We rent swarms of small craft to universities and training centres, who fly them hard in sports halls and labs.
We need a small ducted quadcopter of the 3 inch class, made for swarm flying.

1. Volume: 200 a year, flown in swarms of 64.
2. Footprint, ducts included: within 270 x 260 mm, the bay of our transport cases.
3. Mass ready to fly, with battery but no accessory: 340 g at most.
4. It takes our stock 3 inch (76.2 mm) propellers: 5 mm bore, flat hub 12.5 mm across and 6.5 mm thick. We stock several pitches.
5. It flies on our four-cell packs: 14.8 V, 850 mAh, 62 x 32 x 30 mm, 100 g, XT60 plug. Full-power draw: 520 W at most at 14.8 V.
6. It carries an accessory of 50 g, up to 40 x 30 x 15 mm, that looks down and fixes by four M2 screws on a 20 mm square.
7. With the accessory it lifts at least twice its weight and hovers for 4 minutes.
8. Craft hit walls and each other at walking pace, 1 m/s, and should fly on.
9. With the accessory on, it survives a level drop of 0.2 m onto a hard floor.
10. A rotor, or the craft's top between the rotors, takes a careless 50 N knock from a hand or a case lid.
11. It has a USB-C service socket and two eight-pin accessory sockets of 2 mm pitch, all usable with the pack fitted.
12. It has an 868 MHz control link and a link between craft. The rotors stop when the operator disarms them or the control link is lost.
13. Packs change without tools. Our technicians change propellers and motors without soldering. Hirers can't remove the flight controller with a common screwdriver.
14. Use is indoors and dry, at 10 to 35 °C.

## Design

**Where the pack goes**

The stock propeller fixes the ducts, so the first question is how close together they can stand. With its outer band, each duct is 94.6 mm across. If four such ducts touched, the rotor centres would lie 47.3 mm out each way. A corner of the 62 x 32 mm pack would then be 35 mm from a rotor's axis, inside the 39.5 mm outlet radius and in the jet. I move the centres out to 72 mm sideways and 66 mm fore and aft. The same corner is now 66 mm from the axis, and the frame measures 242 x 230 mm.

The pack could sit on top, but there it would lie over the flight board, which has to float on soft mounts, and it would need a bridge of its own. I hang it under a tray between the ducts. The price is legs: 16 mm of hollow leg and 10 mm of rubber foot under each motor. They keep the pack's strap 11 mm off the floor.

The space above the tray decides the electronics. From the tray's top to the board's underside there is 3.8 mm. A two-board stack about 15 mm high, set flush in the deck, would push the pack down some 10 mm and lengthen the legs by as much. I put flight processor, sensors, mesh radio and four motor stages on one FR4 board, 1 mm thick, set into the deck. Its edge passes the duct mouths with 3.4 mm to spare. It sits on silicone grommets, which keep vibration from the gyroscope. The receiver has its own small board, screwed to the frame over the rear edge. A slack lead joins the two, so it doesn't bridge the grommets. An 81 mm whip with its plug comes close to the 86 mm quarter wave at 868 MHz.

**Thrust inside a 24 mm duct**

I budget 399 g before leads, 449 g with the accessory, or 4.40 N. Twice that is 8.8 N, so each rotor must lift 2.2 N. A four-blade propeller of 1.5 inch pitch should give about 2.7 N at 35,000 rpm, after losses at the motor cup and spokes, for 0.027 N m. That is 99 W at the shaft. Ideal power for this thrust through the 76.2 mm disc is about 42 W, so the estimate is plausible. If torque grows in step with pitch, a 2.5 inch propeller would need 0.045 N m, so the flat pitch stays.

The motor drives the propeller directly. It has 15.5 mm between its seat and the propeller's hub. A 26 mm stator with a 3 mm stack makes the 0.03 N m peak at a gap shear of 9 kPa. At the same shear a 14 mm stator needs a stack of 3 x (26/14)² = 10.3 mm. With base and end windings that reaches 16.4 mm, which doesn't fit. The wide motor has its own price: its 37 mm cup fills about 22% of the duct's area.

At 2,900 rpm a volt, 35,000 rpm takes 12.1 V of back-EMF and leaves 2.7 V of the pack's 14.8 for losses. Torque is 0.0033 N m an ampere, so full speed draws about 8.7 A a motor with idle current. The stator is rated at 12 A, the motor plugs at 15 A. Hover needs about 0.01 N m against 0.02 rated; full speed's 0.027 is for bursts, whose length the motor's heat decides. Dry indoor use allows an open motor: air passes through the bell's lid, the windings and the base.

Two 684ZZ bearings carry a 42CrMo4 shaft. Their outer rings are pressed into the base, and the journal slides in the inner rings, so assembly puts no force through the balls. A DIN 6799 clip and a shim under the lower bearing take the lift. The propeller is clamped between the bell's serrated seat and a collar with a dome nut. At 0.6 N m the clamp is 0.6/(0.2 x 0.005) = 600 N.

**Bumps, drops and knocks**

The frame is one piece: ducts, bands, deck, tray, motor cups and legs. Separate ducts would send every bump through a joint. The walls are 0.8 mm and the outer band is 1.1 mm round the ducts. The blade tips clear the duct by about 1.3 mm at their trailing edge. I estimate that 100 N on a band closes this by 0.6 mm, and that about 200 N is the band's limit. Taken as a spring of 170 N/mm, 449 g at 1 m/s gives about 276 N against a rigid wall.

So each band wears a strip of closed-cell foam, 8 mm thick and 16 mm high, round the 200 degrees that can be hit. At 200 N the band itself stores 200²/(2 x 170) = 118 mJ of the craft's 225, which leaves 107 to the foam. Pressed in by 4.8 mm, the strip meets the wall over 45 x 16 mm at 0.08 MPa on average, or 58 N, and has taken about 0.4 x 58 x 4.8 = 111 mJ.

A 0.2 m drop brings 0.449 x 9.81 x 0.2 = 0.88 J, or 0.22 J a foot. At 90 N a foot that takes a stroke of 4.9 mm; whether the 10 mm rubber cone and the frame give it is to be tested. The deck carries this load past the side ends of the board's pocket. Windows there would leave it necks 1.2 mm wide, so it is closed, and a pad 4 mm deep backs each corner of the pocket.

A 50 N knock on a nut's tip acts 25.1 mm above the upper bearing's centre. The journal, 3.99 mm outside with a 2.2 mm bore, sees 1,255/5.66 = 222 MPa, which this steel, yielding at some 700 MPa at 30 HRC, bears easily. The upper bearing sees 50 x 32.7/7.6 = 215 N, a lot for its size. Round the board, seven rubber bumpers stand 8 mm above the deck on bosses webbed to the ducts. At 4 mm they would end 1.8 mm below the top of the USB socket, and only 0.2 mm above the side sockets. The receiver takes the eighth place.

**Making 200 a year**

The frame has hollow bands, channels under its spokes and undercut pockets. No slide could be drawn out of the curved hollows, so a moulded frame would need several pieces and tools, which 200 a year doesn't justify. I have it laser-sintered in PA12. Sintering needs ways out for the powder: the bands open into the belly and the legs at their tips. Threads are heat-set inserts.

Bells, shafts, flux rings, motor bases, collars, nuts and board screws are turned, with milling where they need it. Bells, shafts and flux rings have their critical diameters cut or ground in one holding, because at 35,000 rpm runout becomes vibration. Feet and bumpers are compression moulded in EPDM. Wound stators, magnets, bearings, propellers, connectors and foam strips are bought.

The motor leads run in the channels under the spokes, behind small fingers, to plugs under the board. Each rear duct has a sixth spoke for them, pointing toward the board. The XT60 socket is screwed under the rear bridge, where fingers reach it.

Inserts and grip pad go in first, then the finished motors, lowered into their cups and screwed from below, then the feet and the foam strips. The strap is threaded through the tray before the main board covers it, then come battery socket, receiver and plugs. Bumpers, propellers, antenna and pack come last. To change a motor, a technician takes off the pack, pulls one plug, frees the leads and undoes four M3 screws from below.

**Against the brief**

- Volume: the processes suit 200 a year.
- Footprint: met, 258 x 246 mm with the foam strips, in a bay of 270 x 260.
- Mass: missed, about 399 g before leads against 340. Steel shafts and thick bands are where I chose strength, and the legs are the price of the pack's place. I see no cheap way to take 59 g out of frame and motors, so I ask the buyer: can the higher mass stand, with the leads and about 9 g of cover for the boards on top?
- Pack: met; its 62 mm fit between walls 64 mm apart, and its plug an XT60 socket.
- Propellers: the hub fits, but only the 1.5 inch pitch may be flown at full speed; steeper ones would overload the motors. The controllers are to be set to hold each motor to 8.7 A with any pitch; what steeper ones then lift is to be tested.
- Full power: met on paper only with a cap in the firmware, which is to be tested. Without it the motors take 4 x 8.7 A x 14.8 V = 515 W, and the electronics with loaded accessory sockets some 10 W more. Peak torque briefly takes 39 A, or 577 W. I set the cap at 34 A from the pack, read at the main board's shunt: 34 x 14.8 = 503 W.
- Accessory: the mount is met by four M2 inserts on a 20 mm square, 26 mm above the floor, with the 40 mm side across the craft. It moves the centre of mass 50 x 48/449 = 5.3 mm forward, which the front rotors make up.
- Lift: the cap leaves the motors 493 W, which costs about 3% of the 10.8 N. 10.5/4.40 = 2.4 times the weight, to be tested.
- Hover: about 8.0 A with the accessory, before losses in windings and controllers and the electronics' share. With 80% of the pack used, 0.68 Ah lasts 5.1 minutes at that, and the required 4 at 10.2 A; the true draw is to be tested.
- Bump at 1 m/s: not shown yet. A bare band would see 276 N against about 200 in a square hit on a rigid wall. The foam takes 111 mJ where 107 are needed, at a force far below 200 N. That is too close, with leads and cover still to add: what it takes up to 200 N has to be worked out, then tested. If it falls short, the strips must be thicker; the bay leaves 6 mm a side. A thicker band would add to a mass that is already over; the four strips weigh 3 g.
- Drop from 0.2 m: still counted as missed, and to be tested. With side windows I estimate local peaks near 59 MPa at the corners of the deck's necks, above PA12's 48. The closed deck is wider there, but it is also stiffer and draws more of the load, so its peak has to be worked out anew.
- Knock of 50 N: the shaft holds; the upper bearing's 215 N has to be checked against its static rating. Bearing, spokes and top are to be tested. The bumpers stand 4.2 mm above the side sockets and 2.2 mm above the USB socket; under 50 N on its 113 mm² of rubber, one gives by about 1 mm. At the receiver and the main board the need is missed, because a hand can press on either between the bumpers, which leave 82 mm open across the main board. Both need a cover that rests on the frame and leaves the sockets free; 1 mm of PA12 over some 90 x 100 mm weighs about 9 g. Half of the receiver lies over the floating main board, so where the cover stands has to be worked out. Upside down, the craft lands on its nuts and antenna, not on the bumpers.
- Sockets: met; the USB-C socket and both eight-pin ones of 2 mm pitch are on top, clear of the pack.
- Links and stop: the control radio is on the receiver board. The mesh radio, and the buffer in the throttle lines that disarming or link loss is to open, belong on the main board but aren't in the model yet. The stop needs firmware that isn't part of this design, so it is to be tested. Whether both links serve 64 craft at once isn't shown; their airtime has to be worked out.
- Service: met. The pack has a strap and a plug, the collar needs a pin spanner, and the motors are plugged. The board's screws need a three-pin bit.
- Environment: dry indoor use is met; motor temperature at 35 °C is to be tested.

The model that follows doesn't have the cover over the boards yet, nor the main board's chips. Its release waits for these, the deck's peak stress, the foam's energy, the links' airtime, the firmware's power cap and rotor stop, and the buyer's answer on mass; the current limit must work before a steeper propeller goes on.

design.py (build123d, millimetres) builds the pieces and their assembly, and ends with product, the parts list, where each made piece names the folder of its shop programs. Its other words: bodies: what moves as one, the first standing still; joins: how the copies of a body hold; joints: a tree, each at 0 in the pose drawn; cables: drawn only; order: each copy with the way it comes from, and how far; show: about six seconds of the product at work; in_place: wound, tied or threaded where it sits; yearly: how many are made in a year; spec: the ratings, loads, sizes and flows of such a product; drives: what moves each axis; tools: tool points with their payload; balances: it walks, flies, swims or balances; tolerances: datums, sizes and fits that matter, by piece. Part 1 of 2:

FILE: design.py
"""Ducted 3 inch swarm quadcopter: a sintered nylon frame, four direct-drive outrunners, one board for flight and motor control."""
import math

from build123d import *


M3, M5 = (3, 0.5), (5, 0.8)  # diameter, pitch
LEAD_IN = 0.3
DRILL_POINT = math.tan(math.radians(20))  # a 140 degree point's depth over its radius

# ---- Rotor pattern: name (as seen from the front), side, end, sense (1 anticlockwise from above), angle of the first blade
MOTOR_X, MOTOR_Y = 72, 66
ROTORS = [("front right", 1, -1, 1, 72), ("rear right", 1, 1, -1, 78), ("rear left", -1, 1, 1, 20), ("front left", -1, -1, -1, 18)]

# ---- Frame; its underside is z = 0
FRAME_H = 24
WALL, BAND_WALL = 0.8, 1.1  # the band is thicker round the ducts, where it takes the bumps
RIM_R, RIM_Z = 44.2, 19  # the raised rim, and where it leaves the band's chamfer
BAND_R, BAND_OUT, BAND_H = 47.3, 1.7, 17  # the band is set outward, so that it fades into the waists
RIM_WAISTS = (65.5, 68, 70)  # front, side and rear waist, from the centre
BAND_WAISTS = (67.5, 70.5, 72)
MOUTH_R = 41.5
LIP = [(40, 22.3), (39.3, 20)]  # inlet radius down to the blade tips
THROAT, OUTLET_R = (38.6, 8), 39.5
CUP_D, CUP_H, CUP_WALL = 37, 11.5, 1
CUP_LIP_D, CUP_LIP_H = 33, 1
SEAT_T, SEAT_HOLE = 3, 11.5
SEAT_VENT_R, SEAT_ARM_W = (7.6, 17.2), 6.4
SPOKES, SPOKE_W, SPOKE_H, SPOKE_FIRST = 5, 7, 4.5, 270
SPOKE_BLEND, SPOKE_ROOT = 1.5, 3.5  # into the cup: at the sides, and on top
SPOKE_RIDGE = (2.4, 8, 5.5)  # on the sixth spoke of each rear duct: width, height at the cup and at the duct
LEAD_ANGLE = {-1: 126, 1: 225}  # the spoke that carries the leads, in the right front and right rear duct
CHANNEL_W, CHANNEL_H, CLIP_AT, CLIP_W, CLIP_T = 5.2, 3.2, (22, 29, 36), 4.5, 1.3  # under the spokes
FRONT_SLOT = (57.2, 16, 6)  # place, length, width
WINDOWS = [
    [(15, -54.8), (15, -63.6), (25, -72), (26.8, -71), (26.8, -63.6)],
    [(26.5, -42.3), (31, -42.3), (32, -44), (30, -49.5), (26.5, -49.5)],
    [(10.3, 57), (18, 57), (26, 66.4), (26, 71), (23, 72.8), (11.5, 64.6)],
]
WINDOW_R = 1
DECK_PAD_AT, DECK_PAD_D = (56, 12), 10  # a pad as deep as the skirt backs the deck at each outer corner of the board's pocket
VENT_Z = (3.5, 10)  # openings in the side walls
FRONT_VENT_X, SIDE_VENT_Y = (9.7, 23.5), (4, 14)
ARCH_W, ARCH_Z, ARCH_SPRING = 9, (5, 12.3), 9.5
PIN_HOLE_X, PIN_HOLE_Z, PIN_HOLE_D = 7.1, 8, 1.5
PLUG_RELIEF = (58, 5, 15, 0.3)  # in the deck at each side socket: place, length, width, depth
SIDE_RIBS, SIDE_RIB_X, SIDE_RIB = 3, 63.5, (4.5, 0.8, 0.3)  # beside each relief
GRIP_RIBS, GRIP_PITCH, GRIP_Y, GRIP_RIB = 4, 3, 61, (0.8, 7, 0.3)  # on the rear bridge
POCKET_GAP, SKIRT_Z = 0.6, 20  # round the board
BRIDGE_WEB_H = 6  # under the rear bridge, from duct to duct
BELLY = (94, 89, 11, 8)  # opening below the board: width, length, offset to the rear, corner
RIB_T, RIB_Z = 1, 10  # cross walls at the battery's ends
TRAY_W, TRAY_Z, TRAY_T = 42, 17.6, 1.4
TRAY_WINDOW = (19.5, 24, 15)  # place, width, length
STRAP_SLOT = (2.5, 16)
BOSS_D, BOSS_H = 7.4, 6
INSERT_D, INSERT_H = 4, 4  # heat-set insert M3
SMALL_INSERT_D, SMALL_INSERT_H, SMALL_BOSS_D = 3, 3, 5.4  # heat-set insert M2
MOUNT_Y, MOUNT_SQUARE, MOUNT_H = -48, 20, 5  # for an accessory under the front bridge, four M2 on the 20 x 20 flight stack pattern
MOUNT_RIB_END, MOUNT_RIB_SWEEP = 42, 8  # the rear rib under these bosses sweeps up each duct into the web of a post: where it ends, and the radius
LEG_H, LEG_D, LEG_TIP_D, LEG_WALL, LEG_END = 16, 13.3, 9, 0.9, 1.5  # a hollow leg under each motor seat reaches below the pack and its strap

# ---- Main board
BOARD_T, BOARD_TOP = 1, 23.8
BOARD_Z = BOARD_TOP - BOARD_T
BOARD_HALF = [(11.5, -50.5), (13, -44), (17, -40.5), (34.5, -40.5), (43.5, -30.5), (39, -24), (39, -18), (45, -10.5), (56, -10.5),
              (56, 10.5), (45, 10.5), (39, 18), (39, 24), (43.5, 30.5), (34.5, 40.5), (19, 40.5), (19, 46)]
BOARD_R = 1
NOTCH_X, NOTCH_Y, NOTCH_D = 43, 13.4, 3  # round reliefs beside the side tabs
FIX_X, FIX_Y, FIX_HOLE = 35, 31, 5  # the holes take damping grommets
GROMMET_D, GROMMET_FLANGE, GROMMET_SQUEEZE = 7.4, 0.9, 0.2  # each flange as fitted, and what it has given
POST_TOP = BOARD_Z - GROMMET_FLANGE
GOLD_D, GOLD_H, GOLD_EDGE, GOLD_LENGTH = 10, 2.2, 0.7, 7.2  # board screw
GOLD_SHOULDER = (4, BOARD_T + 2 * GROMMET_FLANGE)  # seats on the insert and sets the grommet's squeeze
GOLD_RECESS, GOLD_NOTCH, GOLD_NOTCHES = (5, 1.4), (2, 1.1, 4.3), 3  # notch: width, depth, radius of its round end's centre
GOLD_FIRST, GOLD_TIP, GOLD_RELIEF = 270, 0.4, (2.3, 0.9)  # the first notch's angle
BUMPERS = [(48, -22.5), (48, 22.5), (-27, 47.5), (-48, 22.5), (-48, -22.5), (-20.3, -48), (20.3, -48)]
BUMPER_D, BUMPER_H, BUMPER_EDGE, BUMPER_RECESS, BUMPER_HOLE = 13.5, 8, 0.6, (6.2, 6.2), 3.8
BUMPER_GROOVE = (4.9, 1.4, 2.8)  # cores it out from below: middle radius, width, depth
SLEEVE_D, SLEEVE_BORE, SLEEVE_H = 4, 3.2, 1.5  # the bumper's screw seats on it
FOAM = (8, 16, 200)  # a strip round each duct's band softens the bumps: thickness, height, degrees

# ---- Sockets
USB_Y, USB_SIZE, USB_AXIS = -45.5, (16.5, 10, 6), 3.9
USB_MOUTH, USB_TONGUE, USB_TAB = (8.34, 2.56, 6.2), (6.7, 0.7, 4.5), (1.6, 4, 2.5)  # USB type C receptacle
PORT_X, PORT_SIZE, PORT_PINS, PORT_PITCH = 51, (8.6, 17.4, 4), 8, 2
PORT_MOUTH, CONTACT_W, CONTACT_T, CONTACT_TAIL = (5, 16, 2.2), 1, 0.3, 2.8
PORT_TAB = (8, 1, 2.4)  # holds the socket down at each end: length, foot, height
MR30_X, MR30_Y, MR30_PITCH, MR30_SIZE = 36, 14, 3.5, (11.6, 5.2, 8.5)  # Amass MR30 motor plugs
SHROUD_T, PLUG_IN, PLUG_GRIP, PLUG_KEY, PLUG_PIN_D = 0.6, 5.5, 7, 1.3, 2
TAIL_D, TAIL_HOLE = 1.7, 2
XT60_AT, XT60_PITCH, XT60_SIZE = (67, -5), 7.2, (15.8, 8.2, 16)  # Amass XT60E-M under the rear bridge: y and z of its mouth
XT60_FLANGE, XT60_SCREWS, XT60_HOLE = (34, 2.5), 25, 3.2  # width and thickness
XT60_SHROUD, XT60_KEY, XT60_IN, XT60_GRIP, XT60_PIN_D, XT60_CUP = 0.8, 2.4, 7.7, 8.3, 3.5, (4.4, 2.5)
LUG, LUG_RIB_H = (8, 5, 9), 7  # two lugs of the frame carry the socket, each with a rib in the hull
PIGTAIL_Y, PIGTAIL_HOLE = 37.5, 2.4  # where the socket's leads are soldered through the board

# ---- Receiver and antenna
RX_T, RX_GAP = 0.8, 3
RX_Z = BOARD_TOP + RX_GAP
RX_OUTLINE = [(-14.5, 33.5), (29.3, 33.5), (29.3, 46.5), (34, 46.5), (34, 61.5), (14.5, 61.5), (14.5, 57), (9, 57), (9, 54.5), (-19.6, 54.5), (-19.6, 47), (-14.5, 47)]
RX_SCREWS, RX_HOLE = [(31, 50), (-16.6, 50.5)], 2.2
RX_SCREW_L, RX_REST = 4, (24, 56, 10, 1.2)  # a rib of the deck bears the board under its button and jack: place, length, width
GH_X, GH_Y, GH_PINS, GH_PITCH = 14, (41.5, 51.5), 4, 1.25  # latching JST GH sockets under main board and receiver
GH_SOCKET, GH_PLUG, GH_MATED, GH_WINDOW = (8.25, 4.25, 4.05), (6.25, 3.2, 5.7), 7.3, (10.5, 6.4)
GH_LATCH, GH_CATCH = (2.4, 0.4, 1.2), 4.1  # the plug's barb, and the height of its catching face
RADIO_AT, RADIO_SIZE = (18.8, 42.6), (16, 16, 0.8)  # HopeRF RFM95W
RADIO_CHIP, RADIO_CAN, RADIO_PARTS_H = (-3.8, 5.4, 14), (3.6, 7.3, 7.3), 1  # on the module: place, width, length
ANTENNA_AT = (27.3, 57)
JACK_BASE, JACK_D, JACK_H = (4.4, 0.8), 3.2, 2.8  # MMCX snap-on jack, 50 ohm
CAP_D, CAP_H, NECK_D, NECK_H = 5.5, 2.8, 2.6, 1.6
WHIP_D, WHIP_L, WHIP_BEND = 1.7, 81, 6  # with its plug a quarter wave at 868 MHz
WHIP_LEAN, WHIP_HEADING = 26, 66  # from upright; in plan from +x

# ---- Motor 2603, 12 slots, 14 poles, 2900 rpm/V; its mounting face is z = 0
BOLT_SQUARE, BOLT_HOLE = 16, 3.5  # four M3
BOLT_R = BOLT_SQUARE / math.sqrt(2)
BASE_T, ARM_W, ARM_ROOT_R, BASE_HUB_D = 3, 6, 5, 12.4
PILOT_D, PILOT_H = 11, SEAT_T
TUBE_D, TUBE_TOP, STEP_D = 10.96, 8.6, 8.2  # the stator is bonded on the tube
BEARING_BORE, BEARING_D, BEARING_W, INNER_RING_D, BEARING_PRESS = 4, 9, 4, 5.2, 0.01  # 684ZZ
BALL_D, BALL_R, RACE_PLAY = 1.5, 3.15, 0.02
STATOR_D, STATOR_BORE, STATOR_Z, STACK, SLOTS = 26, 11, 4.9, 3, 12
YOKE_D, TOOTH_W, SHOE_T, SHOE_GAP = 13.2, 2.2, 0.7, 1.6
COIL_R, COIL_OVER, COIL_GAP = (6.8, 12.1), 1.2, 0.3
AIR_GAP, MAGNET_T, MAGNET_H, MAGNET_ARC, POLES = 0.3, 1.25, 3.5, 17, 14
BOND, RING_PRESS = 0.03, 0.04  # the magnets' glue line, and the ring's interference on the bell
RING_D, RING_Z, BELL_TOP = 31.3, 4.5, 10.6
RING_BORE = STATOR_D + 2 * (AIR_GAP + MAGNET_T + BOND)  # the wall carries the magnets' flux under 1.7 T
RING_LIP_D, RING_LIP_T = 28.5, 0.5
LID_T, SKIRT_D, SKIRT_BOTTOM = 0.8, 27.6, 8.2
COMB_H, COMB_PLAY = 1.2, 0.3  # teeth below the skirt space the magnets: height, and play in degrees
PUTTY = (0.6, 1.4, 14)  # a dab inside the skirt balances the rotor: thickness, height, degrees
VENTS, VENT_R, VENT_D = 9, 11.5, 4.2
HUB_D, HUB_R, PROP_SEAT = 9, 1, 15.5
HUB_BOTTOM = BELL_TOP - LID_T
RING_SEAT_Z = (SKIRT_BOTTOM + HUB_BOTTOM) / 2
SERRATIONS, SERRATION_H = 8, 0.25  # vee grooves in the flat seat grip the propeller at any angle
SHAFT_D, PRESS, SHAFT_TOP, THREAD_L = M5[0], 0.03, 28, 7  # M5 propeller shaft
SHAFT_FLANGE, SHAFT_HOLLOW = (6.5, 0.7), (2.8, 17.5)  # diameter and length of each
JOURNAL_BORE = 2.2  # through into the hollow
JOURNAL_PLAY = 0.01  # 4 f5: the journal slides through both bearings, so no force passes their balls, and with its clip off the rotor lifts out
JOURNAL_D, SHAFT_SHOULDER_D, SHAFT_END = BEARING_BORE - JOURNAL_PLAY, 5.2, -4.9
SHIM_D, SHIM_T, END_FLOAT = 5.5, 0.2, 0.05  # a shim of 0.1, 0.2 or 0.3 is picked to leave this float
CLIP_GROOVE_D, CLIP_D, CLIP_H, CLIP_PLAY = 3.2, 7, 0.6, 0.05  # DIN 6799
CLIP_Z = -PILOT_H - END_FLOAT - SHIM_T - CLIP_H

# ---- Stock propeller, 3 x 1.5 inch; the underside of its hub is z = 0
PROP_D, BLADES = 76.2, 4
PROP_HUB_D, PROP_HUB_H, PROP_BORE = 12.5, 6.5, 5  # the usual flat hub, a push fit on an M5 propeller shaft
# radius, chord in plan, rise from trailing to leading edge, thickness, thickness of the trailing edge; the root swells into the hub
BLADE = [(4.2, 7.4, 2, 3.8, 2.2), (7, 11, 3, 2.6, 1.2), (12, 15, 4.4, 1.6, 0.5), (19, 16.4, 4.7, 1, 0.3), (28, 13.5, 2.8, 0.8, 0.3), (35.5, 9.9, 1.5, 0.6, 0.3), (38.6, 7.4, 1, 0.6, 0.3)]
CAMBER = 0.04
COLLAR_D, COLLAR_RIM, COLLAR_STEP_D, COLLAR_T = 21.5, 1.4, 19, 1.8
COLLAR_BOSS_D, COLLAR_H, COLLAR_EDGE, COLLAR_FLOOR, COLLAR_BORE = 12.7, 6.5, 0.8, 0.8, 5.2
COLLAR_NECK = (9.6, 0.9)  # a step round the dome
COLLAR_LAND_D, COLLAR_RELIEF = HUB_D, 0.5  # the underside bears on the propeller's hub opposite the seat
PIN_R, PIN_D, PINS = 8.1, 1.6, 4  # for a pin spanner
DOME_D, DOME_H, DOME_RISE = 7, 8.9, 2.4
DOME_KNURL = 4  # the length that bites into the collar
DOME_THREAD, DOME_DRILL_D, DOME_DRILL = 6.2, 4.2, 7.4  # M5

# ---- Battery, strap and feet
BATTERY, BATTERY_R = (32, 62, 30), 2.5
BATTERY_PLAY = 1
PAD, PAD_WINDOW = (28, 54, 1), (20, 16)
STRAP_W, STRAP_T, STRAP_LAP = 15, 0.8, 22
BATTERY_TOP = TRAY_Z - PAD[2]
FOOT_T, FOOT_TIP_D, FOOT_EDGE = 10, 5.5, 1.5  # a solid cone cushions the landing
STEM_D, BARB_D, BARB_H = 4.5, 5.8, 2.2  # the foot snaps into the end of its leg
FOOT_H = LEG_H + FOOT_T  # the strap clears the floor by 11 mm
LEAD_D, LEAD_PITCH, POWER_LEAD_D, SIGNAL_LEAD_D = 1.5, 1.65, 3.4, 0.8  # 22, 14 and 28 AWG silicone wire

UP = (Align.CENTER, Align.CENTER, Align.MIN)
DOWN = (Align.CENTER, Align.CENTER, Align.MAX)
CENTRES = [(sx * MOTOR_X, sy * MOTOR_Y) for _, sx, sy, _, _ in ROTORS]
FIXINGS = [(sx * FIX_X, sy * FIX_Y) for _, sx, sy, _, _ in ROTORS]
NOTCHES = [(sx * NOTCH_X, sy * NOTCH_Y) for _, sx, sy, _, _ in ROTORS]
MOTOR_SOCKETS = [(sx * MR30_X, sy * MR30_Y) for _, sx, sy, _, _ in ROTORS]
LEAD_ANGLES = [LEAD_ANGLE[sy] if sx > 0 else 180 - LEAD_ANGLE[sy] for _, sx, sy, _, _ in ROTORS]
BOARD_OUTLINE = BOARD_HALF + [(-x, y) for x, y in reversed(BOARD_HALF)]
LUG_Y = XT60_AT[0] - XT60_FLANGE[1]


def row(count, pitch):
    return [(k - (count - 1) / 2) * pitch for k in range(count)]


MOUNTS = [(x, MOUNT_Y + y) for x in row(2, MOUNT_SQUARE) for y in row(2, MOUNT_SQUARE)]


def half_section(points, rounds=()):
    """The half section (radius, z) of a round piece; rounds: (corner, radius)."""
    with BuildSketch() as section:
        with BuildLine():
            Polyline(*points, close=True)
        make_face()
        for corner, radius in rounds:
            fillet(section.vertices().sort_by_distance((*corner, 0))[0], radius)
    return Plane.XZ * section.sketch


# ---------------------------------------------------------------- frame
def frame_outline(radius, out, waists, z, inset=0):
    """Four rings, joined by a tangent arc at each waist."""
    x, y, r = MOTOR_X + out, MOTOR_Y + out, radius - inset
    front, side, rear = (w - inset for w in waists)

    def touch(half, line, apex):
        waist_r = (half**2 + (apex - line) ** 2 - r**2) / (2 * (r - apex + line))
        share = r / (r + waist_r)
        return half * (1 - share), line + (apex + waist_r - line) * share

    (fx, fy), (sy, sx), (rx, ry) = touch(x, y, front), touch(y, x, side), touch(x, y, rear)
    with BuildSketch() as plan:
        with BuildLine():
            ThreePointArc((-fx, -fy), (0, -front), (fx, -fy))
            ThreePointArc((-rx, ry), (0, rear), (rx, ry))
            for s in (1, -1):
                ThreePointArc((s * fx, -fy), (s * (x + r), -y), (s * sx, -sy))
                ThreePointArc((s * sx, -sy), (s * side, 0), (s * sx, sy))
                ThreePointArc((s * sx, sy), (s * (x + r), y), (s * rx, ry))
        make_face()
    return Pos(0, 0, z) * plan.sketch


def hull(inset, band_inset):
    """Band, chamfer and rim with the deck; with an inset, the hollow in them."""
    band = [frame_outline(BAND_R - band_inset + inset, BAND_OUT, BAND_WAISTS, z, inset) for z in (inset, BAND_H - inset * 0.7)]
    rim = [frame_outline(RIM_R, 0, RIM_WAISTS, z, inset) for z in (RIM_Z - inset * 0.7, FRAME_H - inset)]
    with BuildPart() as solid:
        extrude(band[0], amount=BAND_H - inset * 1.7, dir=(0, 0, 1))
        loft([band[1], rim[0]], ruled=True)
        extrude(rim[0], amount=FRAME_H - RIM_Z - inset * 0.3, dir=(0, 0, 1))
    return solid.part


def duct(grow):
    """The air passage: inlet lip, a cone to the throat, and a diffuser."""
    (mid_r, mid_z), (lip_r, lip_z) = LIP
    with BuildPart() as passage:
        with BuildSketch(Plane.XZ):
            with BuildLine():
                ThreePointArc((MOUTH_R + grow * 1.6, FRAME_H), (mid_r + grow * 1.15, mid_z), (lip_r + grow, lip_z))
                Polyline((lip_r + grow, lip_z), (THROAT[0] + grow, THROAT[1]), (OUTLET_R + grow, 0), (0, 0), (0, FRAME_H), (MOUTH_R + grow * 1.6, FRAME_H))
            make_face()
        revolve(axis=Axis.Z)
    return passage.part


def spoke_angles(lead):
    return sorted({(SPOKE_FIRST + k * 360 / SPOKES) % 360 for k in range(SPOKES)} | {lead % 360})


def motor_seat(lead):
    """Cup, spokes and leg. The motor's leads leave at the angle lead."""
    reach = OUTLET_R + WALL / 3
    cup_bore = CUP_D / 2 - CUP_WALL
    cup = half_section([(SEAT_HOLE / 2, 0), (CUP_D / 2, 0), (CUP_D / 2, CUP_H - LEAD_IN), (CUP_D / 2 - LEAD_IN, CUP_H), (CUP_LIP_D / 2, CUP_H), (CUP_LIP_D / 2, CUP_H - CUP_LIP_H),
                        (cup_bore, CUP_H - 2 * CUP_LIP_H), (cup_bore, SEAT_T), (SEAT_HOLE / 2 + LEAD_IN, SEAT_T), (SEAT_HOLE / 2, SEAT_T - LEAD_IN)])
    leg = half_section([(SEAT_HOLE / 2, 0), (LEG_D / 2, 0), (LEG_TIP_D / 2, -LEG_H), (STEM_D / 2 + LEAD_IN, -LEG_H), (STEM_D / 2, LEAD_IN - LEG_H), (STEM_D / 2, LEG_END - LEG_H),
                        (LEG_TIP_D / 2 - LEG_WALL + LEAD_IN / 2, LEG_END - LEG_H)])
    root = (CUP_D / 2 - LEAD_IN / 2, SPOKE_H)
    above_spokes = half_section([root, (MOUTH_R, SPOKE_H), (MOUTH_R, CUP_H), (root[0], CUP_H)], [(root, SPOKE_ROOT)])
    with BuildPart() as seat:
        with BuildSketch() as plan:
            for angle in spoke_angles(lead):
                Rectangle(reach + 1, SPOKE_W, rotation=angle, align=(Align.MIN, Align.CENTER))
            with Locations(Rot(0, 0, SPOKE_FIRST)):
                Circle(CUP_D / 2 - LEAD_IN / 3)
            corners = plan.vertices().filter_by(lambda corner: Vector(corner).length < CUP_D / 2)
            fillet([corner for corner in corners if corner.distance_to(corners.sort_by_distance(corner)[1]) > SPOKE_W / 2], SPOKE_BLEND)  # where there is room
            Circle(reach, mode=Mode.INTERSECT)
            Circle(cup_bore + CUP_WALL / 2, mode=Mode.SUBTRACT)
        extrude(amount=SPOKE_H + SPOKE_ROOT)
        revolve(above_spokes, Axis.Z, mode=Mode.SUBTRACT)
        if len(spoke_angles(lead)) > SPOKES:
            with BuildSketch(Plane.XZ.rotated((0, 0, lead))):
                Polygon((cup_bore + CUP_WALL / 2, CHANNEL_H), (reach, CHANNEL_H), (reach, SPOKE_RIDGE[2]), (cup_bore + CUP_WALL / 2, SPOKE_RIDGE[1]), align=None)
            extrude(amount=SPOKE_RIDGE[0] / 2, both=True)
        with BuildSketch():  # each spoke is a channel, open below
            for angle in spoke_angles(lead):
                Rectangle(reach + 1, CHANNEL_W, rotation=angle, align=(Align.MIN, Align.CENTER))
        extrude(amount=CHANNEL_H, mode=Mode.SUBTRACT)
        revolve(cup, Axis.Z)
        with BuildSketch():  # cooling air and the motor's plug pass between four arms
            Circle(SEAT_VENT_R[1])
            Circle(SEAT_VENT_R[0], mode=Mode.SUBTRACT)
            for k in range(2):
                Rectangle(CUP_D, SEAT_ARM_W, rotation=lead + 45 + 90 * k, mode=Mode.SUBTRACT)
        extrude(amount=SEAT_T, mode=Mode.SUBTRACT)
        revolve(leg, Axis.Z)
        with PolarLocations(BOLT_R, 4, lead + 45):
            Cylinder(BOLT_HOLE / 2, SEAT_T, align=UP, mode=Mode.SUBTRACT)
        with Locations(Rot(0, 0, lead)):
            with Locations((CUP_D / 2, 0, 0)):
                Box(4 * CUP_WALL, CHANNEL_W, CHANNEL_H, align=UP, mode=Mode.SUBTRACT)
            with Locations(*[(r, side * (LEAD_PITCH + WALL / 2) / 2, 0) for r, side in zip(CLIP_AT, (1, -1, 1))]):  # the leads are tucked in above fingers from alternate sides
                Box(CLIP_W, CHANNEL_W - LEAD_PITCH + WALL / 2, CLIP_T, align=UP)
    return seat.part


def board_plan(grow=0):
    with BuildSketch() as plan:
        Polygon(*BOARD_OUTLINE, align=None)
        if grow:
            offset(amount=grow, kind=Kind.INTERSECTION)
        fillet(plan.vertices(), BOARD_R)
    return plan.sketch


def make_frame():
    outer, hollow, tube, passage = hull(0, 0), hull(WALL, BAND_WALL), duct(WALL), duct(0)
    seats = [motor_seat(lead) for lead in LEAD_ANGLES]
    pocket, skirt = board_plan(POCKET_GAP), board_plan(POCKET_GAP + WALL)
    rib_y = BATTERY[1] / 2 + BATTERY_PLAY + RIB_T / 2
    tray_top = TRAY_Z + TRAY_T
    belly_end = BELLY[2] + BELLY[1] / 2
    with BuildPart() as room:  # the hull's hollow, less the ribs on its floor
        add(hollow)
        with Locations(*[(x, belly_end, 0) for x in row(2, XT60_SCREWS)]):
            Box(RIB_T, BAND_R, LUG_RIB_H, align=(Align.CENTER, Align.MIN, Align.MIN), mode=Mode.SUBTRACT)
        with Locations(*[(0, MOUNT_Y + y, 0) for y in row(2, MOUNT_SQUARE)]):
            Box(2 * (MOTOR_X - CUP_D / 2), WALL, MOUNT_H - WALL, align=UP, mode=Mode.SUBTRACT)
        with BuildSketch(Plane.XZ.offset(-MOUNT_Y - MOUNT_SQUARE / 2)):
            with Locations((0, MOUNT_H - WALL)):
                Rectangle(2 * (MOTOR_X - CUP_D / 2), MOUNT_RIB_SWEEP, align=(Align.CENTER, Align.MIN))
                RectangleRounded(2 * MOUNT_RIB_END, FRAME_H, MOUNT_RIB_SWEEP, align=(Align.CENTER, Align.MIN), mode=Mode.SUBTRACT)
        extrude(amount=WALL / 2, both=True, mode=Mode.SUBTRACT)
    with BuildPart() as frame:
        add(outer)
        add(room.part, mode=Mode.SUBTRACT)
        with BuildSketch():  # the belly; both ends of each band's hollow open into it, and let the powder out
            with Locations((0, BELLY[2])):
                RectangleRounded(BELLY[0], BELLY[1], BELLY[3])
        extrude(amount=WALL, mode=Mode.SUBTRACT)

        # underside: the accessory's bosses, and the lugs of the battery socket
        with Locations(*MOUNTS):
            Cylinder(SMALL_BOSS_D / 2, MOUNT_H, align=UP)
            Cylinder(SMALL_INSERT_D / 2, MOUNT_H - WALL, align=UP, mode=Mode.SUBTRACT)
        for x in row(2, XT60_SCREWS):
            with BuildSketch(Plane.YZ.offset(x)):
                Polygon((belly_end, 0), (LUG_Y - LUG[1], -LUG[2]), (LUG_Y - LUG[1], 0), align=None)
            extrude(amount=RIB_T / 2, both=True)
            with Locations((x, LUG_Y, 0)):
                Box(*LUG, align=(Align.CENTER, Align.MAX, Align.MAX))
            with Locations(Pos(x, LUG_Y, XT60_AT[1]) * Rot(-90, 0, 0)):
                Cylinder(INSERT_D / 2, LUG[1], align=DOWN, mode=Mode.SUBTRACT)

        # deck: the board's pocket with its skirt, windows, bosses
        extrude(Pos(0, 0, SKIRT_Z) * skirt, amount=FRAME_H - SKIRT_Z)
        with Locations(*[(x, y, FRAME_H) for x, y in NOTCHES]):
            Cylinder(NOTCH_D / 2 + WALL, FRAME_H - SKIRT_Z, align=DOWN)
            Cylinder(NOTCH_D / 2, FRAME_H - SKIRT_Z, align=DOWN, mode=Mode.SUBTRACT)
        extrude(Pos(0, 0, SKIRT_Z) * pocket, amount=FRAME_H - SKIRT_Z, mode=Mode.SUBTRACT)
        with BuildSketch(Plane.XY.offset(FRAME_H)) as windows:
            for corners in WINDOWS:
                Polygon(*corners, align=None)
            fillet(windows.vertices(), WINDOW_R)
            mirror(about=Plane.YZ)
            with Locations((0, -FRONT_SLOT[0])):
                SlotOverall(*FRONT_SLOT[1:])
            with Locations((GH_X, GH_Y[1])):
                RectangleRounded(*GH_WINDOW, WINDOW_R)
        extrude(amount=WALL, dir=(0, 0, -1), mode=Mode.SUBTRACT)
        with BuildSketch(Plane.XY.offset(SKIRT_Z)):  # the deck's load in a hard landing passes these corners of the pocket
            with GridLocations(2 * DECK_PAD_AT[0], 2 * DECK_PAD_AT[1], 2, 2):
                Circle(DECK_PAD_D / 2)
            add(windows.sketch_local, mode=Mode.SUBTRACT)
            add(pocket, mode=Mode.SUBTRACT)
        extrude(amount=FRAME_H - SKIRT_Z)
        for x, y in BUMPERS:  # a web from each boss down the nearest duct
            way = Vector(math.copysign(MOTOR_X, x) - x, math.copysign(MOTOR_Y, y) - y)
            wall = way.length - THROAT[0]
            with BuildSketch(Plane((x, y, 0), way, way.cross(Vector(0, 0, 1)))):
                Polygon((0, FRAME_H - BOSS_H), (wall - 4 * WALL, WALL / 2), (wall, WALL / 2), (wall, FRAME_H), (0, FRAME_H), align=None)
            extrude(amount=RIB_T / 2, both=True)
        with Locations((0, BOARD_HALF[-1][1] + POCKET_GAP + WALL / 2, FRAME_H)):
            Box(2 * (MOTOR_X - CUP_D / 2), WALL, BRIDGE_WEB_H, align=DOWN)
        with Locations(*[(x, y, FRAME_H) for x, y in BUMPERS]):
            Cylinder(BOSS_D / 2, BOSS_H, align=DOWN)
            Cylinder(INSERT_D / 2, BOSS_H, align=DOWN, mode=Mode.SUBTRACT)
        with Locations(*[(x, y, RX_Z) for x, y in RX_SCREWS]):
            Cylinder(SMALL_BOSS_D / 2, BOSS_H, align=DOWN)
        with Locations((*RX_REST[:2], FRAME_H)):
            Box(*RX_REST[2:], RX_Z - FRAME_H, align=UP)
        with Locations(*[(s * PLUG_RELIEF[0], 0, FRAME_H) for s in (1, -1)]):
            Box(PLUG_RELIEF[1], PLUG_RELIEF[2], PLUG_RELIEF[3] + WALL, align=DOWN)
            Box(*PLUG_RELIEF[1:], align=DOWN, mode=Mode.SUBTRACT)
        extrude(Pos(0, 0, SKIRT_Z) * pocket, amount=FRAME_H - SKIRT_Z, mode=Mode.SUBTRACT)
        with Locations(*[(x, GRIP_Y, FRAME_H) for x in row(GRIP_RIBS, GRIP_PITCH)]):
            Box(*GRIP_RIB, align=UP)
        with Locations(*[(s * SIDE_RIB_X, y, FRAME_H) for s in (1, -1) for y in row(SIDE_RIBS, GRIP_PITCH)]):
            Box(*SIDE_RIB, align=UP)

        # openings in the front and side walls
        with BuildSketch(Plane.XZ.offset(RIM_WAISTS[0] - 2)):
            with Locations(*[(s * sum(FRONT_VENT_X) / 2, sum(VENT_Z) / 2) for s in (1, -1)]):
                RectangleRounded(FRONT_VENT_X[1] - FRONT_VENT_X[0], VENT_Z[1] - VENT_Z[0], WINDOW_R)
            with Locations((PIN_HOLE_X, PIN_HOLE_Z), (-PIN_HOLE_X, PIN_HOLE_Z)):
                Circle(PIN_HOLE_D / 2)
            with BuildLine():
                Polyline((-ARCH_W / 2, ARCH_SPRING), (-ARCH_W / 2, ARCH_Z[0]), (ARCH_W / 2, ARCH_Z[0]), (ARCH_W / 2, ARCH_SPRING))
                ThreePointArc((ARCH_W / 2, ARCH_SPRING), (0, ARCH_Z[1]), (-ARCH_W / 2, ARCH_SPRING))
            make_face()
        extrude(amount=FRAME_H, dir=(0, -1, 0), mode=Mode.SUBTRACT)
        with BuildSketch(Plane.YZ):
            with Locations(*[(s * sum(SIDE_VENT_Y) / 2, sum(VENT_Z) / 2) for s in (1, -1)]):
                RectangleRounded(SIDE_VENT_Y[1] - SIDE_VENT_Y[0], VENT_Z[1] - VENT_Z[0], WINDOW_R)
        extrude(amount=MOTOR_X + RIM_R, both=True, mode=Mode.SUBTRACT)

        # battery tray between two cross walls, and the board's posts
        with BuildSketch(Plane.XY.offset(TRAY_Z)):
            Rectangle(TRAY_W, 2 * rib_y)
            with GridLocations(1, 2 * TRAY_WINDOW[0], 1, 2):
                RectangleRounded(*TRAY_WINDOW[1:], 3 * WINDOW_R, mode=Mode.SUBTRACT)
            with GridLocations(BATTERY[0] + STRAP_SLOT[0] - STRAP_T / 2, 1, 2, 1):
                Rectangle(*STRAP_SLOT, mode=Mode.SUBTRACT)
        extrude(amount=TRAY_T)
        with Locations((0, 0, tray_top)):
            with GridLocations(TRAY_W - RIB_T, 1, 2, 1):
                Box(RIB_T, 2 * rib_y, tray_top - RIB_Z, align=DOWN)
            with GridLocations(1, 2 * rib_y, 1, 2):
                Box(2 * (MOTOR_X - CUP_D / 3), RIB_T, tray_top - RIB_Z, align=DOWN)
        for (x, y), (cx, cy) in zip(FIXINGS, CENTRES):
            with Locations(Pos(x, y, tray_top) * Rot(0, 0, math.degrees(math.atan2(cy - y, cx - x)))):
                Box(CUP_D / 2, RIB_T, tray_top - RIB_Z, align=(Align.MIN, Align.CENTER, Align.MAX))
        with Locations(*[(x, y, POST_TOP) for x, y in FIXINGS]):
            Cylinder(BOSS_D / 2, BOSS_H, align=DOWN)
            Cylinder(INSERT_D / 2, BOSS_H, align=DOWN, mode=Mode.SUBTRACT)

        # ducts, motor seats, and the leads' way into the belly
        with Locations(*CENTRES):
            add(tube)
            add(passage, mode=Mode.SUBTRACT)
        with Locations(*[(x, y, RX_Z) for x, y in RX_SCREWS]):
            Cylinder(SMALL_INSERT_D / 2, BOSS_H, align=DOWN, mode=Mode.SUBTRACT)
        for centre, seat, lead in zip(CENTRES, seats, LEAD_ANGLES):
            with Locations(centre):
                add(seat)
            with Locations(Pos(*centre) * Rot(0, 0, lead) * Pos(RIM_R, 0, 0)):
                Box(2 * SPOKE_W, CHANNEL_W, CHANNEL_H, align=UP, mode=Mode.SUBTRACT)
    return frame.part


def make_bumper():
    (recess_d, recess_h), (groove_r, groove_w, groove_h), r = BUMPER_RECESS, BUMPER_GROOVE, BUMPER_D / 2
    with BuildPart() as bumper:
        revolve(half_section([(BUMPER_HOLE / 2, 0), (r, 0), (r, BUMPER_H), (recess_d / 2, BUMPER_H), (recess_d / 2, BUMPER_H - recess_h), (BUMPER_HOLE / 2, BUMPER_H - recess_h)],
                             [((r, BUMPER_H), BUMPER_EDGE)]), Axis.Z)
        with BuildSketch(Plane.XZ):
            with Locations((groove_r, 0)):
                SlotOverall(2 * groove_h, groove_w, rotation=90)
        revolve(axis=Axis.Z, mode=Mode.SUBTRACT)
    return bumper.part


def make_bumper_sleeve():
    with BuildPart() as sleeve:
        Cylinder(SLEEVE_D / 2, SLEEVE_H, align=UP)
        Cylinder(SLEEVE_BORE / 2, SLEEVE_H, align=UP, mode=Mode.SUBTRACT)
    return sleeve.part


def make_foot():
    r, tip, stem, barb, neck = LEG_TIP_D / 2, FOOT_TIP_D / 2, STEM_D / 2, BARB_D / 2, FOOT_T + LEG_END
    with BuildPart() as foot:
        revolve(half_section([(0, 0), (tip, 0), (r, FOOT_T), (stem, FOOT_T), (stem, neck), (barb, neck), (barb, neck + LEAD_IN), (stem - LEAD_IN, neck + BARB_H), (0, neck + BARB_H)], [((tip, 0), FOOT_EDGE)]), Axis.Z)
    return foot.part


def make_foam_strip():
    with BuildPart() as strip:
        with BuildSketch(Plane.XZ):
            with Locations((BAND_R, (BAND_H - FOAM[1]) / 2)):
                Rectangle(*FOAM[:2], align=(Align.MIN, Align.MIN))
        revolve(axis=Axis.Z, revolution_arc=FOAM[2])
    return strip.part


def make_grip_pad():
    with BuildPart() as pad:
        with BuildSketch():
            RectangleRounded(PAD[0], PAD[1], BATTERY_R)
            with GridLocations(1, PAD[1] - PAD_WINDOW[1] - (PAD[0] - PAD_WINDOW[0]), 1, 2):
                RectangleRounded(*PAD_WINDOW, BATTERY_R, mode=Mode.SUBTRACT)
        extrude(amount=PAD[2])
    return pad.part


# ---------------------------------------------------------------- motor
def make_motor_base():
    seat, step, tube, pilot, c = (BEARING_D - BEARING_PRESS) / 2, STEP_D / 2, TUBE_D / 2, PILOT_D / 2, LEAD_IN / 2
    low, high = BEARING_W - PILOT_H, TUBE_TOP - BEARING_W
    with BuildPart() as base:
        with BuildSketch() as cross:
            for angle in (45, 135):
                SlotCenterToCenter(2 * BOLT_R, ARM_W, rotation=angle)
            fillet(cross.vertices().sort_by_distance((0, 0, 0))[:4], ARM_ROOT_R)
            Circle(tube, mode=Mode.SUBTRACT)
        extrude(amount=BASE_T)
        revolve(half_section([(seat + c, -PILOT_H), (pilot - c, -PILOT_H), (pilot, c - PILOT_H), (pilot, 0), (BASE_HUB_D / 2, 0), (BASE_HUB_D / 2, STATOR_Z), (tube, STATOR_Z),
                              (tube, TUBE_TOP - LEAD_IN), (tube - LEAD_IN, TUBE_TOP), (seat + c, TUBE_TOP), (seat, TUBE_TOP - c), (seat, high), (step, high), (step, low), (seat, low), (seat, c - PILOT_H)]), Axis.Z)
        with PolarLocations(BOLT_R, 4, 45):
            Cylinder(M3[0] / 2, BASE_T, align=UP, mode=Mode.SUBTRACT)
    return base.part


def make_stator_core():
    r = STATOR_D / 2
    with BuildPart() as core:
        with BuildSketch(Plane.XY.offset(STATOR_Z)):
            Circle(r)
            Circle(r - SHOE_T, mode=Mode.SUBTRACT)
            with PolarLocations(r, SLOTS, 180 / SLOTS):
                Rectangle(4 * SHOE_T, SHOE_GAP, mode=Mode.SUBTRACT)
            with PolarLocations((r - SHOE_T / 2) / 2, SLOTS):
                Rectangle(r - SHOE_T / 2, TOOTH_W)
            Circle(YOKE_D / 2)
            Circle(STATOR_BORE / 2, mode=Mode.SUBTRACT)
        extrude(amount=STACK)
    return core.part


def make_stator_winding():
    middle = STATOR_Z + STACK / 2
    with BuildPart() as coil:
        for r in COIL_R:
            with BuildSketch(Plane.YZ.offset(r)):
                with Locations((0, middle)):
                    RectangleRounded(min(2 * r * math.tan(math.pi / SLOTS) - COIL_GAP, TOOTH_W + 3 * COIL_OVER - 0.6), STACK + 2 * COIL_OVER, COIL_OVER)
        loft()
        with Locations((0, 0, middle)):
            Box(STATOR_D, TOOTH_W, STACK, mode=Mode.SUBTRACT)
    with BuildPart() as winding:
        with PolarLocations(0, SLOTS):
            add(coil.part)
        with BuildSketch(Plane.XY.offset(STATOR_Z - COIL_OVER + 0.1)):  # the wires from coil to coil
            Circle(COIL_R[0] + 1.2)
            Circle(COIL_R[0] + 0.4, mode=Mode.SUBTRACT)
        extrude(amount=COIL_OVER / 2)
    return winding.part


def make_flux_ring():
    r, bore, lip, c = RING_D / 2, RING_BORE / 2, RING_LIP_D / 2, LEAD_IN
    with BuildPart() as ring:
        revolve(half_section([(bore + c / 2, RING_Z), (r, RING_Z), (r, BELL_TOP - c), (r - c, BELL_TOP), (lip, BELL_TOP), (lip, BELL_TOP - RING_LIP_T), (bore, BELL_TOP - RING_LIP_T), (bore, RING_Z + c / 2)]), Axis.Z)
    return ring.part


def make_magnet():
    with BuildPart() as magnet:
        with BuildSketch(Plane.XZ):
            with Locations((STATOR_D / 2 + AIR_GAP, SKIRT_BOTTOM)):
                Rectangle(MAGNET_T, MAGNET_H, align=(Align.MIN, Align.MAX))
        revolve(axis=Axis.Z, revolution_arc=MAGNET_ARC)
    return magnet.part


def make_bell():
    r, top_r, hub, bore, c = (RING_BORE + RING_PRESS) / 2, RING_LIP_D / 2 - 2 * BOND, HUB_D / 2, SHAFT_D / 2, LEAD_IN
    rebate, tips = BELL_TOP - RING_LIP_T, SKIRT_BOTTOM - COMB_H
    with BuildPart() as bell:
        revolve(half_section([(bore + c, HUB_BOTTOM), (SKIRT_D / 2, HUB_BOTTOM), (SKIRT_D / 2, tips), (r, tips), (r, rebate - c), (r - c / 2, rebate), (top_r, rebate),
                              (top_r, BELL_TOP), (hub, BELL_TOP), (hub, PROP_SEAT), (bore, PROP_SEAT), (bore, HUB_BOTTOM + c)], [((hub, BELL_TOP), HUB_R)]), Axis.Z)
        with BuildSketch(Plane.XY.offset(tips)):  # a pocket for each magnet
            with PolarLocations(0, POLES):
                Polygon((0, 0), *(Vector(RING_D, 0).rotate(Axis.Z, angle) for angle in (-COMB_PLAY / 2, MAGNET_ARC + COMB_PLAY / 2)), align=None)
            Circle(hub, mode=Mode.SUBTRACT)
        extrude(amount=COMB_H, mode=Mode.SUBTRACT)
        for k in range(SERRATIONS // 2):
            with BuildSketch(Plane.XZ.rotated((0, 0, k * 360 / SERRATIONS))):
                Polygon((0, PROP_SEAT - SERRATION_H), (SERRATION_H, PROP_SEAT), (-SERRATION_H, PROP_SEAT), align=None)
            extrude(amount=HUB_D, both=True, mode=Mode.SUBTRACT)
        with Locations((0, 0, HUB_BOTTOM)):
            with PolarLocations(VENT_R, VENTS):
                Cylinder(VENT_D / 2, LID_T, align=UP, mode=Mode.SUBTRACT)
    return bell.part


def make_putty():
    with BuildPart() as putty:
        with BuildSketch(Plane.XZ.rotated((0, 0, 180 / VENTS - PUTTY[2] / 2))):
            with Locations((SKIRT_D / 2, HUB_BOTTOM)):
                Rectangle(*PUTTY[:2], align=(Align.MAX, Align.MAX))
        revolve(axis=Axis.Z, revolution_arc=PUTTY[2])
    return putty.part


def make_shaft():
    j, r, seat, flange, c = JOURNAL_D / 2, SHAFT_D / 2, (SHAFT_D + PRESS) / 2, SHAFT_FLANGE[0] / 2, LEAD_IN
    groove, under, seat_top = CLIP_Z + CLIP_H + CLIP_PLAY, HUB_BOTTOM - SHAFT_FLANGE[1], PROP_SEAT
    hollow, floor = SHAFT_HOLLOW[0] / 2, SHAFT_TOP - SHAFT_HOLLOW[1]
    bore = JOURNAL_BORE / 2
    with BuildPart() as shaft:
        revolve(half_section([(bore, SHAFT_END), (j - c, SHAFT_END), (j, SHAFT_END + c), (j, CLIP_Z), (CLIP_GROOVE_D / 2, CLIP_Z), (CLIP_GROOVE_D / 2, groove), (j, groove),
                              (j, TUBE_TOP), (SHAFT_SHOULDER_D / 2, TUBE_TOP), (SHAFT_SHOULDER_D / 2, under), (flange, under), (flange, HUB_BOTTOM), (seat, HUB_BOTTOM), (seat, seat_top - c), (r, seat_top),
                              (r, SHAFT_TOP - 2 * c), (r - 2 * c, SHAFT_TOP), (hollow, SHAFT_TOP), (hollow, floor), (bore, floor - (hollow - bore) * DRILL_POINT)]), Axis.Z)
    return shaft.part


def make_bearing_outer():
    r, inner, c = BEARING_D / 2, INNER_RING_D / 2 + 0.05, 0.2
    ring = r - 0.6
    with BuildPart() as outer:  # with its balls and two shields
        revolve(half_section([(inner, c), (ring, c), (ring, 0), (r - c, 0), (r, c), (r, BEARING_W - c), (r - c, BEARING_W), (ring, BEARING_W), (ring, BEARING_W - c), (inner, BEARING_W - c)]), Axis.Z)
        with Locations((0, 0, BEARING_W / 2)):
            Torus(BALL_R, BALL_D / 2)
    return outer.part


def make_bearing_inner():
    bore, r, c = BEARING_BORE / 2, INNER_RING_D / 2, 0.2
    with BuildPart() as inner:
        revolve(half_section([(bore + c, 0), (r, 0), (r, BEARING_W), (bore + c, BEARING_W), (bore, BEARING_W - c), (bore, c)]), Axis.Z)
        with Locations((0, 0, BEARING_W / 2)):
            Torus(BALL_R, BALL_D / 2 + RACE_PLAY, mode=Mode.SUBTRACT)
    return inner.part


def make_shim():
    with BuildPart() as shim:
        Cylinder(SHIM_D / 2, SHIM_T, align=UP)
        Cylinder(BEARING_BORE / 2 + 0.02, SHIM_T, align=UP, mode=Mode.SUBTRACT)
    return shim.part


def make_clip():
    with BuildPart() as clip:
        with BuildSketch():
            Circle(CLIP_D / 2)
            Circle(CLIP_GROOVE_D / 2, mode=Mode.SUBTRACT)
            Rectangle(CLIP_D, CLIP_GROOVE_D * 0.84, align=(Align.MIN, Align.CENTER), mode=Mode.SUBTRACT)
        extrude(amount=CLIP_H)
    return clip.part


# ---------------------------------------------------------------- propeller
def camber_line(station, t):
    """A point of the blade's middle surface; t runs from -1 at the trailing to 1 at the leading edge."""
    radius, chord, rise, _, _ = station
    return Vector(radius, t * chord / 2, PROP_HUB_H / 2 + t * rise / 2 + CAMBER * chord * (0.5 - t * t))


def aerofoil(station):
    """A round nose, thickest at a third of the chord, and a fine tail; s runs from -1 under the tail, round the nose, to 1 over it."""
    _, chord, _, thick, edge = station
    steps = row(13, 1 / 6)
    skin = [camber_line(station, 1 - s * s * (2 - edge / chord)) + (0, 0, 1.3 * (thick - 0.2 * edge) * s * (1 - s * s) + edge * s**3 / 2) for s in steps]
    with BuildLine() as section:
        add(Edge.make_spline(skin, parameters=steps))
        ThreePointArc(skin[-1], camber_line(station, -1), skin[0])
    return Face(section.wire())


def blade():
    sections = [aerofoil(station) for station in BLADE]
    with BuildPart() as solid:
        loft(sections)
        Cylinder(PROP_D / 2, 4 * PROP_HUB_H, rotation=(0, 0, 180), mode=Mode.INTERSECT)
    return solid.part


def make_propeller_ccw():
    r, bore, one = PROP_HUB_D / 2, PROP_BORE / 2, blade()
    hub = half_section([(bore + LEAD_IN, 0), (r, 0), (r, PROP_HUB_H), (bore, PROP_HUB_H), (bore, LEAD_IN)], [((r, z), LEAD_IN) for z in (0, PROP_HUB_H)])
    with BuildPart() as prop:
        revolve(hub.rotate(Axis.Z, 180 / BLADES), Axis.Z)
        with PolarLocations(0, BLADES):
            add(one)
    return prop.part


def make_propeller_cw():
    other_hand = make_propeller_ccw()
    with BuildPart() as prop:
        add(mirror(other_hand, Plane.XZ, mode=Mode.PRIVATE))
    return prop.part

def make_collar():
    r, step, boss, seat, bore = COLLAR_D / 2, COLLAR_STEP_D / 2, COLLAR_BOSS_D / 2, DOME_D / 2, COLLAR_BORE / 2
    neck, shoulder, land = COLLAR_NECK[0] / 2, COLLAR_H - COLLAR_NECK[1], COLLAR_LAND_D / 2
    with BuildPart() as collar:
        revolve(half_section([(bore, 0), (land, 0), (land + COLLAR_RELIEF, COLLAR_RELIEF), (r, COLLAR_RELIEF), (r, COLLAR_RIM), (step + LEAD_IN, COLLAR_RIM), (step, COLLAR_T), (boss, COLLAR_T),
                              (boss, shoulder), (neck, shoulder), (neck, COLLAR_H), (seat + 2 * LEAD_IN, COLLAR_H), (seat, COLLAR_H - 2 * LEAD_IN), (seat, COLLAR_FLOOR), (bore, COLLAR_FLOOR)],
                             [((r, COLLAR_RIM), 2 * LEAD_IN), ((boss, shoulder), COLLAR_EDGE), ((neck, COLLAR_H), LEAD_IN), ((boss, COLLAR_T), 0.4)]), Axis.Z)
        with PolarLocations(PIN_R, PINS):
            Cylinder(PIN_D / 2, COLLAR_T, align=UP, mode=Mode.SUBTRACT)
    return collar.part


def make_dome_nut():
    r, thread, drill = (DOME_D + PRESS) / 2, SHAFT_D / 2, DOME_DRILL_D / 2
    with BuildPart() as nut:
        with BuildSketch(Plane.XZ):
            with BuildLine():
                Polyline((0, DOME_H), (0, DOME_DRILL + drill * DRILL_POINT), (drill, DOME_DRILL), (drill, DOME_THREAD), (thread, DOME_THREAD), (thread, 0), (r - LEAD_IN, 0), (r, LEAD_IN), (r, DOME_H - DOME_RISE))
                TangentArc((0, DOME_H), (r, DOME_H - DOME_RISE), tangent=(1, 0))
            make_face()
        revolve(axis=Axis.Z)
    return nut.part


# ---------------------------------------------------------------- boards and what is fixed to them
def socket_tails():
    """Where the pins of the motor sockets pass the main board."""
    return [(x, y + k) for x, y in MOTOR_SOCKETS for k in row(3, MR30_PITCH)]


def pigtail_holes():
    return [(x, PIGTAIL_Y) for x in row(2, XT60_PITCH)]


def make_main_board():
    plan = board_plan()
    with BuildPart() as board:
        extrude(plan, amount=BOARD_T)
        for places, d in ((NOTCHES, NOTCH_D), (FIXINGS, FIX_HOLE), (socket_tails(), TAIL_HOLE), (pigtail_holes(), PIGTAIL_HOLE)):
            with Locations(*places):
                Cylinder(d / 2, BOARD_T, align=UP, mode=Mode.SUBTRACT)
    return board.part


def make_receiver_board():
    with BuildPart() as board:
        with BuildSketch() as plan:
            Polygon(*RX_OUTLINE, align=None)
            fillet(plan.vertices(), BOARD_R)
            with Locations(*RX_SCREWS):
                Circle(RX_HOLE / 2, mode=Mode.SUBTRACT)
        extrude(amount=RX_T)
    return board.part


def make_board_screw():
    r, shank, (recess_d, recess_h), (notch_w, notch_h, notch_r) = GOLD_D / 2, M3[0] / 2, GOLD_RECESS, GOLD_NOTCH
    shoulder, seat, neck, thread_end = GOLD_SHOULDER[0] / 2, -GOLD_SHOULDER[1], GOLD_RELIEF[0] / 2, -GOLD_SHOULDER[1] - GOLD_RELIEF[1]
    with BuildPart() as screw:  # M3, driven by a three-pin bit
        revolve(half_section([(0, -GOLD_LENGTH), (shank - GOLD_TIP, -GOLD_LENGTH), (shank, GOLD_TIP - GOLD_LENGTH), (shank, thread_end), (neck, thread_end), (neck, seat), (shoulder, seat), (shoulder, 0),
                              (r, 0), (r, GOLD_H), (recess_d / 2, GOLD_H), (recess_d / 2, GOLD_H - recess_h), (0, GOLD_H - recess_h)],
                             [((r, GOLD_H), GOLD_EDGE)]), Axis.Z)
        with BuildSketch(Plane.XY.offset(GOLD_H)):
            with PolarLocations(notch_r + notch_w / 2, GOLD_NOTCHES, GOLD_FIRST):
                SlotCenterToCenter(notch_w, notch_w)
        extrude(amount=-notch_h, mode=Mode.SUBTRACT)
    return screw.part


def make_grommet():
    r, neck, bore, flange = GROMMET_D / 2, FIX_HOLE / 2, GOLD_SHOULDER[0] / 2, GROMMET_FLANGE + GROMMET_SQUEEZE
    with BuildPart() as grommet:
        revolve(half_section([(bore, -flange), (r, -flange), (r, 0), (neck, 0), (neck, BOARD_T), (r, BOARD_T), (r, BOARD_T + flange), (bore, BOARD_T + flange)]), Axis.Z)
    return grommet.part


def make_usb_shell():
    width, depth, height = USB_SIZE
    with BuildPart() as shell:
        Box(width, depth, height, align=UP)
        fillet(shell.edges().filter_by(Axis.Y).group_by(Axis.Z)[-1], 0.6)
        with GridLocations(width + USB_TAB[0], 1, 2, 1):
            Box(*USB_TAB, align=UP)
        with Locations((0, -LEAD_IN, LEAD_IN)):
            Box(width - 2 * LEAD_IN, depth, height - 2 * LEAD_IN, align=UP, mode=Mode.SUBTRACT)
    return shell.part


def make_usb_insert():
    width, depth, height = USB_SIZE
    front = Plane.XZ.offset(depth / 2)
    with BuildPart() as insert:
        with Locations((0, -LEAD_IN / 2, LEAD_IN)):
            Box(width - 2 * LEAD_IN, depth - LEAD_IN, height - 2 * LEAD_IN, align=UP)
        with BuildSketch(front):
            with Locations((0, USB_AXIS)):
                SlotOverall(*USB_MOUTH[:2])
        extrude(amount=-USB_MOUTH[2], mode=Mode.SUBTRACT)
        with Locations((0, USB_MOUTH[2] - depth / 2, USB_AXIS)):
            Box(USB_TONGUE[0], USB_TONGUE[2], USB_TONGUE[1], align=(Align.CENTER, Align.MAX, Align.CENTER))
    return insert.part


def make_port_housing():
    length, width, height = PORT_SIZE
    level = height - 3 * CONTACT_T
    with BuildPart() as housing:  # its mouth faces +x
        Box(length, width, height, align=UP)
        with Locations((length / 2, 0, level)):
            Box(*PORT_MOUTH, align=(Align.MAX, Align.CENTER, Align.MAX), mode=Mode.SUBTRACT)
        with Locations(*[(length / 2, y, level) for y in row(PORT_PINS, PORT_PITCH)]):
            Box(length, CONTACT_W, CONTACT_T, align=(Align.MAX, Align.CENTER, Align.MIN), mode=Mode.SUBTRACT)
            Box(CONTACT_W * 1.3, CONTACT_W, height - level, align=(Align.MAX, Align.CENTER, Align.MIN), mode=Mode.SUBTRACT)
    return housing.part


def make_port_contact():
    length, _, height = PORT_SIZE
    level, t, back, knee = height - 3 * CONTACT_T, CONTACT_T, -length / 2, -length / 2 - CONTACT_TAIL / 2
    nose = length / 2 - CONTACT_W * 1.3
    with BuildPart() as contact:
        with BuildSketch(Plane.XZ):
            Polygon((back - CONTACT_TAIL, 0), (knee + t, 0), (knee + 2 * t, level), (length / 2, level), (length / 2, height - t / 3), (nose, height - t / 3), (nose, level + t), (knee + t, level + t), (knee, t), (back - CONTACT_TAIL, t), align=None)
        extrude(amount=CONTACT_W / 2, both=True)
    return contact.part


def make_port_tab():
    length, foot, height = PORT_TAB
    with BuildPart() as tab:
        with BuildSketch(Plane.YZ):
            Polygon((0, 0), (foot, 0), (foot, CONTACT_T), (CONTACT_T, CONTACT_T), (CONTACT_T, height), (0, height), align=None)
        extrude(amount=length / 2, both=True)
    return tab.part


def keyed(size, key, inset):
    """The section of a power plug: two corners are cut, so that it fits one way only."""
    x, y, cut = size[0] / 2 - inset, size[1] / 2 - inset, key - inset / 2
    with BuildSketch() as section:
        Polygon((-x, -y), (x - cut, -y), (x, cut - y), (x, y - cut), (x - cut, y), (-x, y), align=None)
    return section.sketch


def make_motor_socket():
    outside, inside = keyed(MR30_SIZE, PLUG_KEY, 0), keyed(MR30_SIZE, PLUG_KEY, SHROUD_T)
    with BuildPart() as socket:  # hangs under the board, whose underside is z = 0
        extrude(outside, amount=-MR30_SIZE[2])
        extrude(Pos(0, 0, -MR30_SIZE[2]) * inside, amount=PLUG_IN, mode=Mode.SUBTRACT)
        with GridLocations(MR30_PITCH, 1, 3, 1):
            Cylinder(PLUG_PIN_D / 2, MR30_SIZE[2] - 1, align=DOWN)
            Cylinder(TAIL_D / 2, BOARD_T + LEAD_IN, align=UP)
    return socket.part


def make_motor_plug():
    outside, inside = keyed(MR30_SIZE, PLUG_KEY, 0), keyed(MR30_SIZE, PLUG_KEY, SHROUD_T)
    with BuildPart() as plug:  # its shoulder is z = 0
        extrude(outside, amount=-PLUG_GRIP)
        extrude(inside, amount=PLUG_IN - LEAD_IN)
        chamfer(plug.edges().group_by(Axis.Z)[-1], LEAD_IN)
        with GridLocations(MR30_PITCH, 1, 3, 1):
            Cylinder(PLUG_PIN_D / 2, PLUG_IN, align=UP, mode=Mode.SUBTRACT)
    return plug.part


def make_battery_socket():
    outside, inside = keyed(XT60_SIZE, XT60_KEY, 0), keyed(XT60_SIZE, XT60_KEY, XT60_SHROUD)
    with BuildPart() as socket:  # its mouth is z = 0
        extrude(outside, amount=-XT60_SIZE[2])
        with BuildSketch():
            SlotOverall(XT60_FLANGE[0], XT60_SIZE[1])
            with GridLocations(XT60_SCREWS, 1, 2, 1):
                Circle(XT60_HOLE / 2, mode=Mode.SUBTRACT)
        extrude(amount=-XT60_FLANGE[1])
        extrude(inside, amount=-XT60_IN, mode=Mode.SUBTRACT)
        with Locations(*[(x, 0, -XT60_SIZE[2]) for x in row(2, XT60_PITCH)]):
            Cylinder(XT60_PIN_D / 2, XT60_SIZE[2] - 1, align=UP)
            Cylinder(XT60_CUP[0] / 2, XT60_CUP[1], align=DOWN)
    return socket.part


def make_battery_plug():
    outside, inside = keyed(XT60_SIZE, XT60_KEY, 0), keyed(XT60_SIZE, XT60_KEY, XT60_SHROUD)
    with BuildPart() as plug:  # its shoulder is z = 0
        extrude(outside, amount=XT60_GRIP)
        extrude(inside, amount=LEAD_IN - XT60_IN)
        chamfer(plug.edges().group_by(Axis.Z)[0], LEAD_IN)
        with GridLocations(XT60_PITCH, 1, 2, 1):
            Cylinder(XT60_PIN_D / 2, XT60_IN, align=DOWN, mode=Mode.SUBTRACT)
        with Locations(*[(x, 0, XT60_GRIP) for x in row(2, XT60_PITCH)]):
            Cylinder(XT60_CUP[0] / 2, XT60_CUP[1], align=UP)
    return plug.part


def make_receiver_socket():
    with BuildPart() as socket:  # hangs under its board, whose underside is z = 0
        Box(*GH_SOCKET, align=DOWN)
        with Locations((0, 0, -GH_MATED)):
            Box(*GH_PLUG, align=UP, mode=Mode.SUBTRACT)
        with Locations((0, GH_SOCKET[1] / 2, GH_CATCH - GH_MATED)):
            Box(GH_LATCH[0] + LEAD_IN, GH_SOCKET[1], GH_LATCH[2], align=UP, mode=Mode.SUBTRACT)
    return socket.part
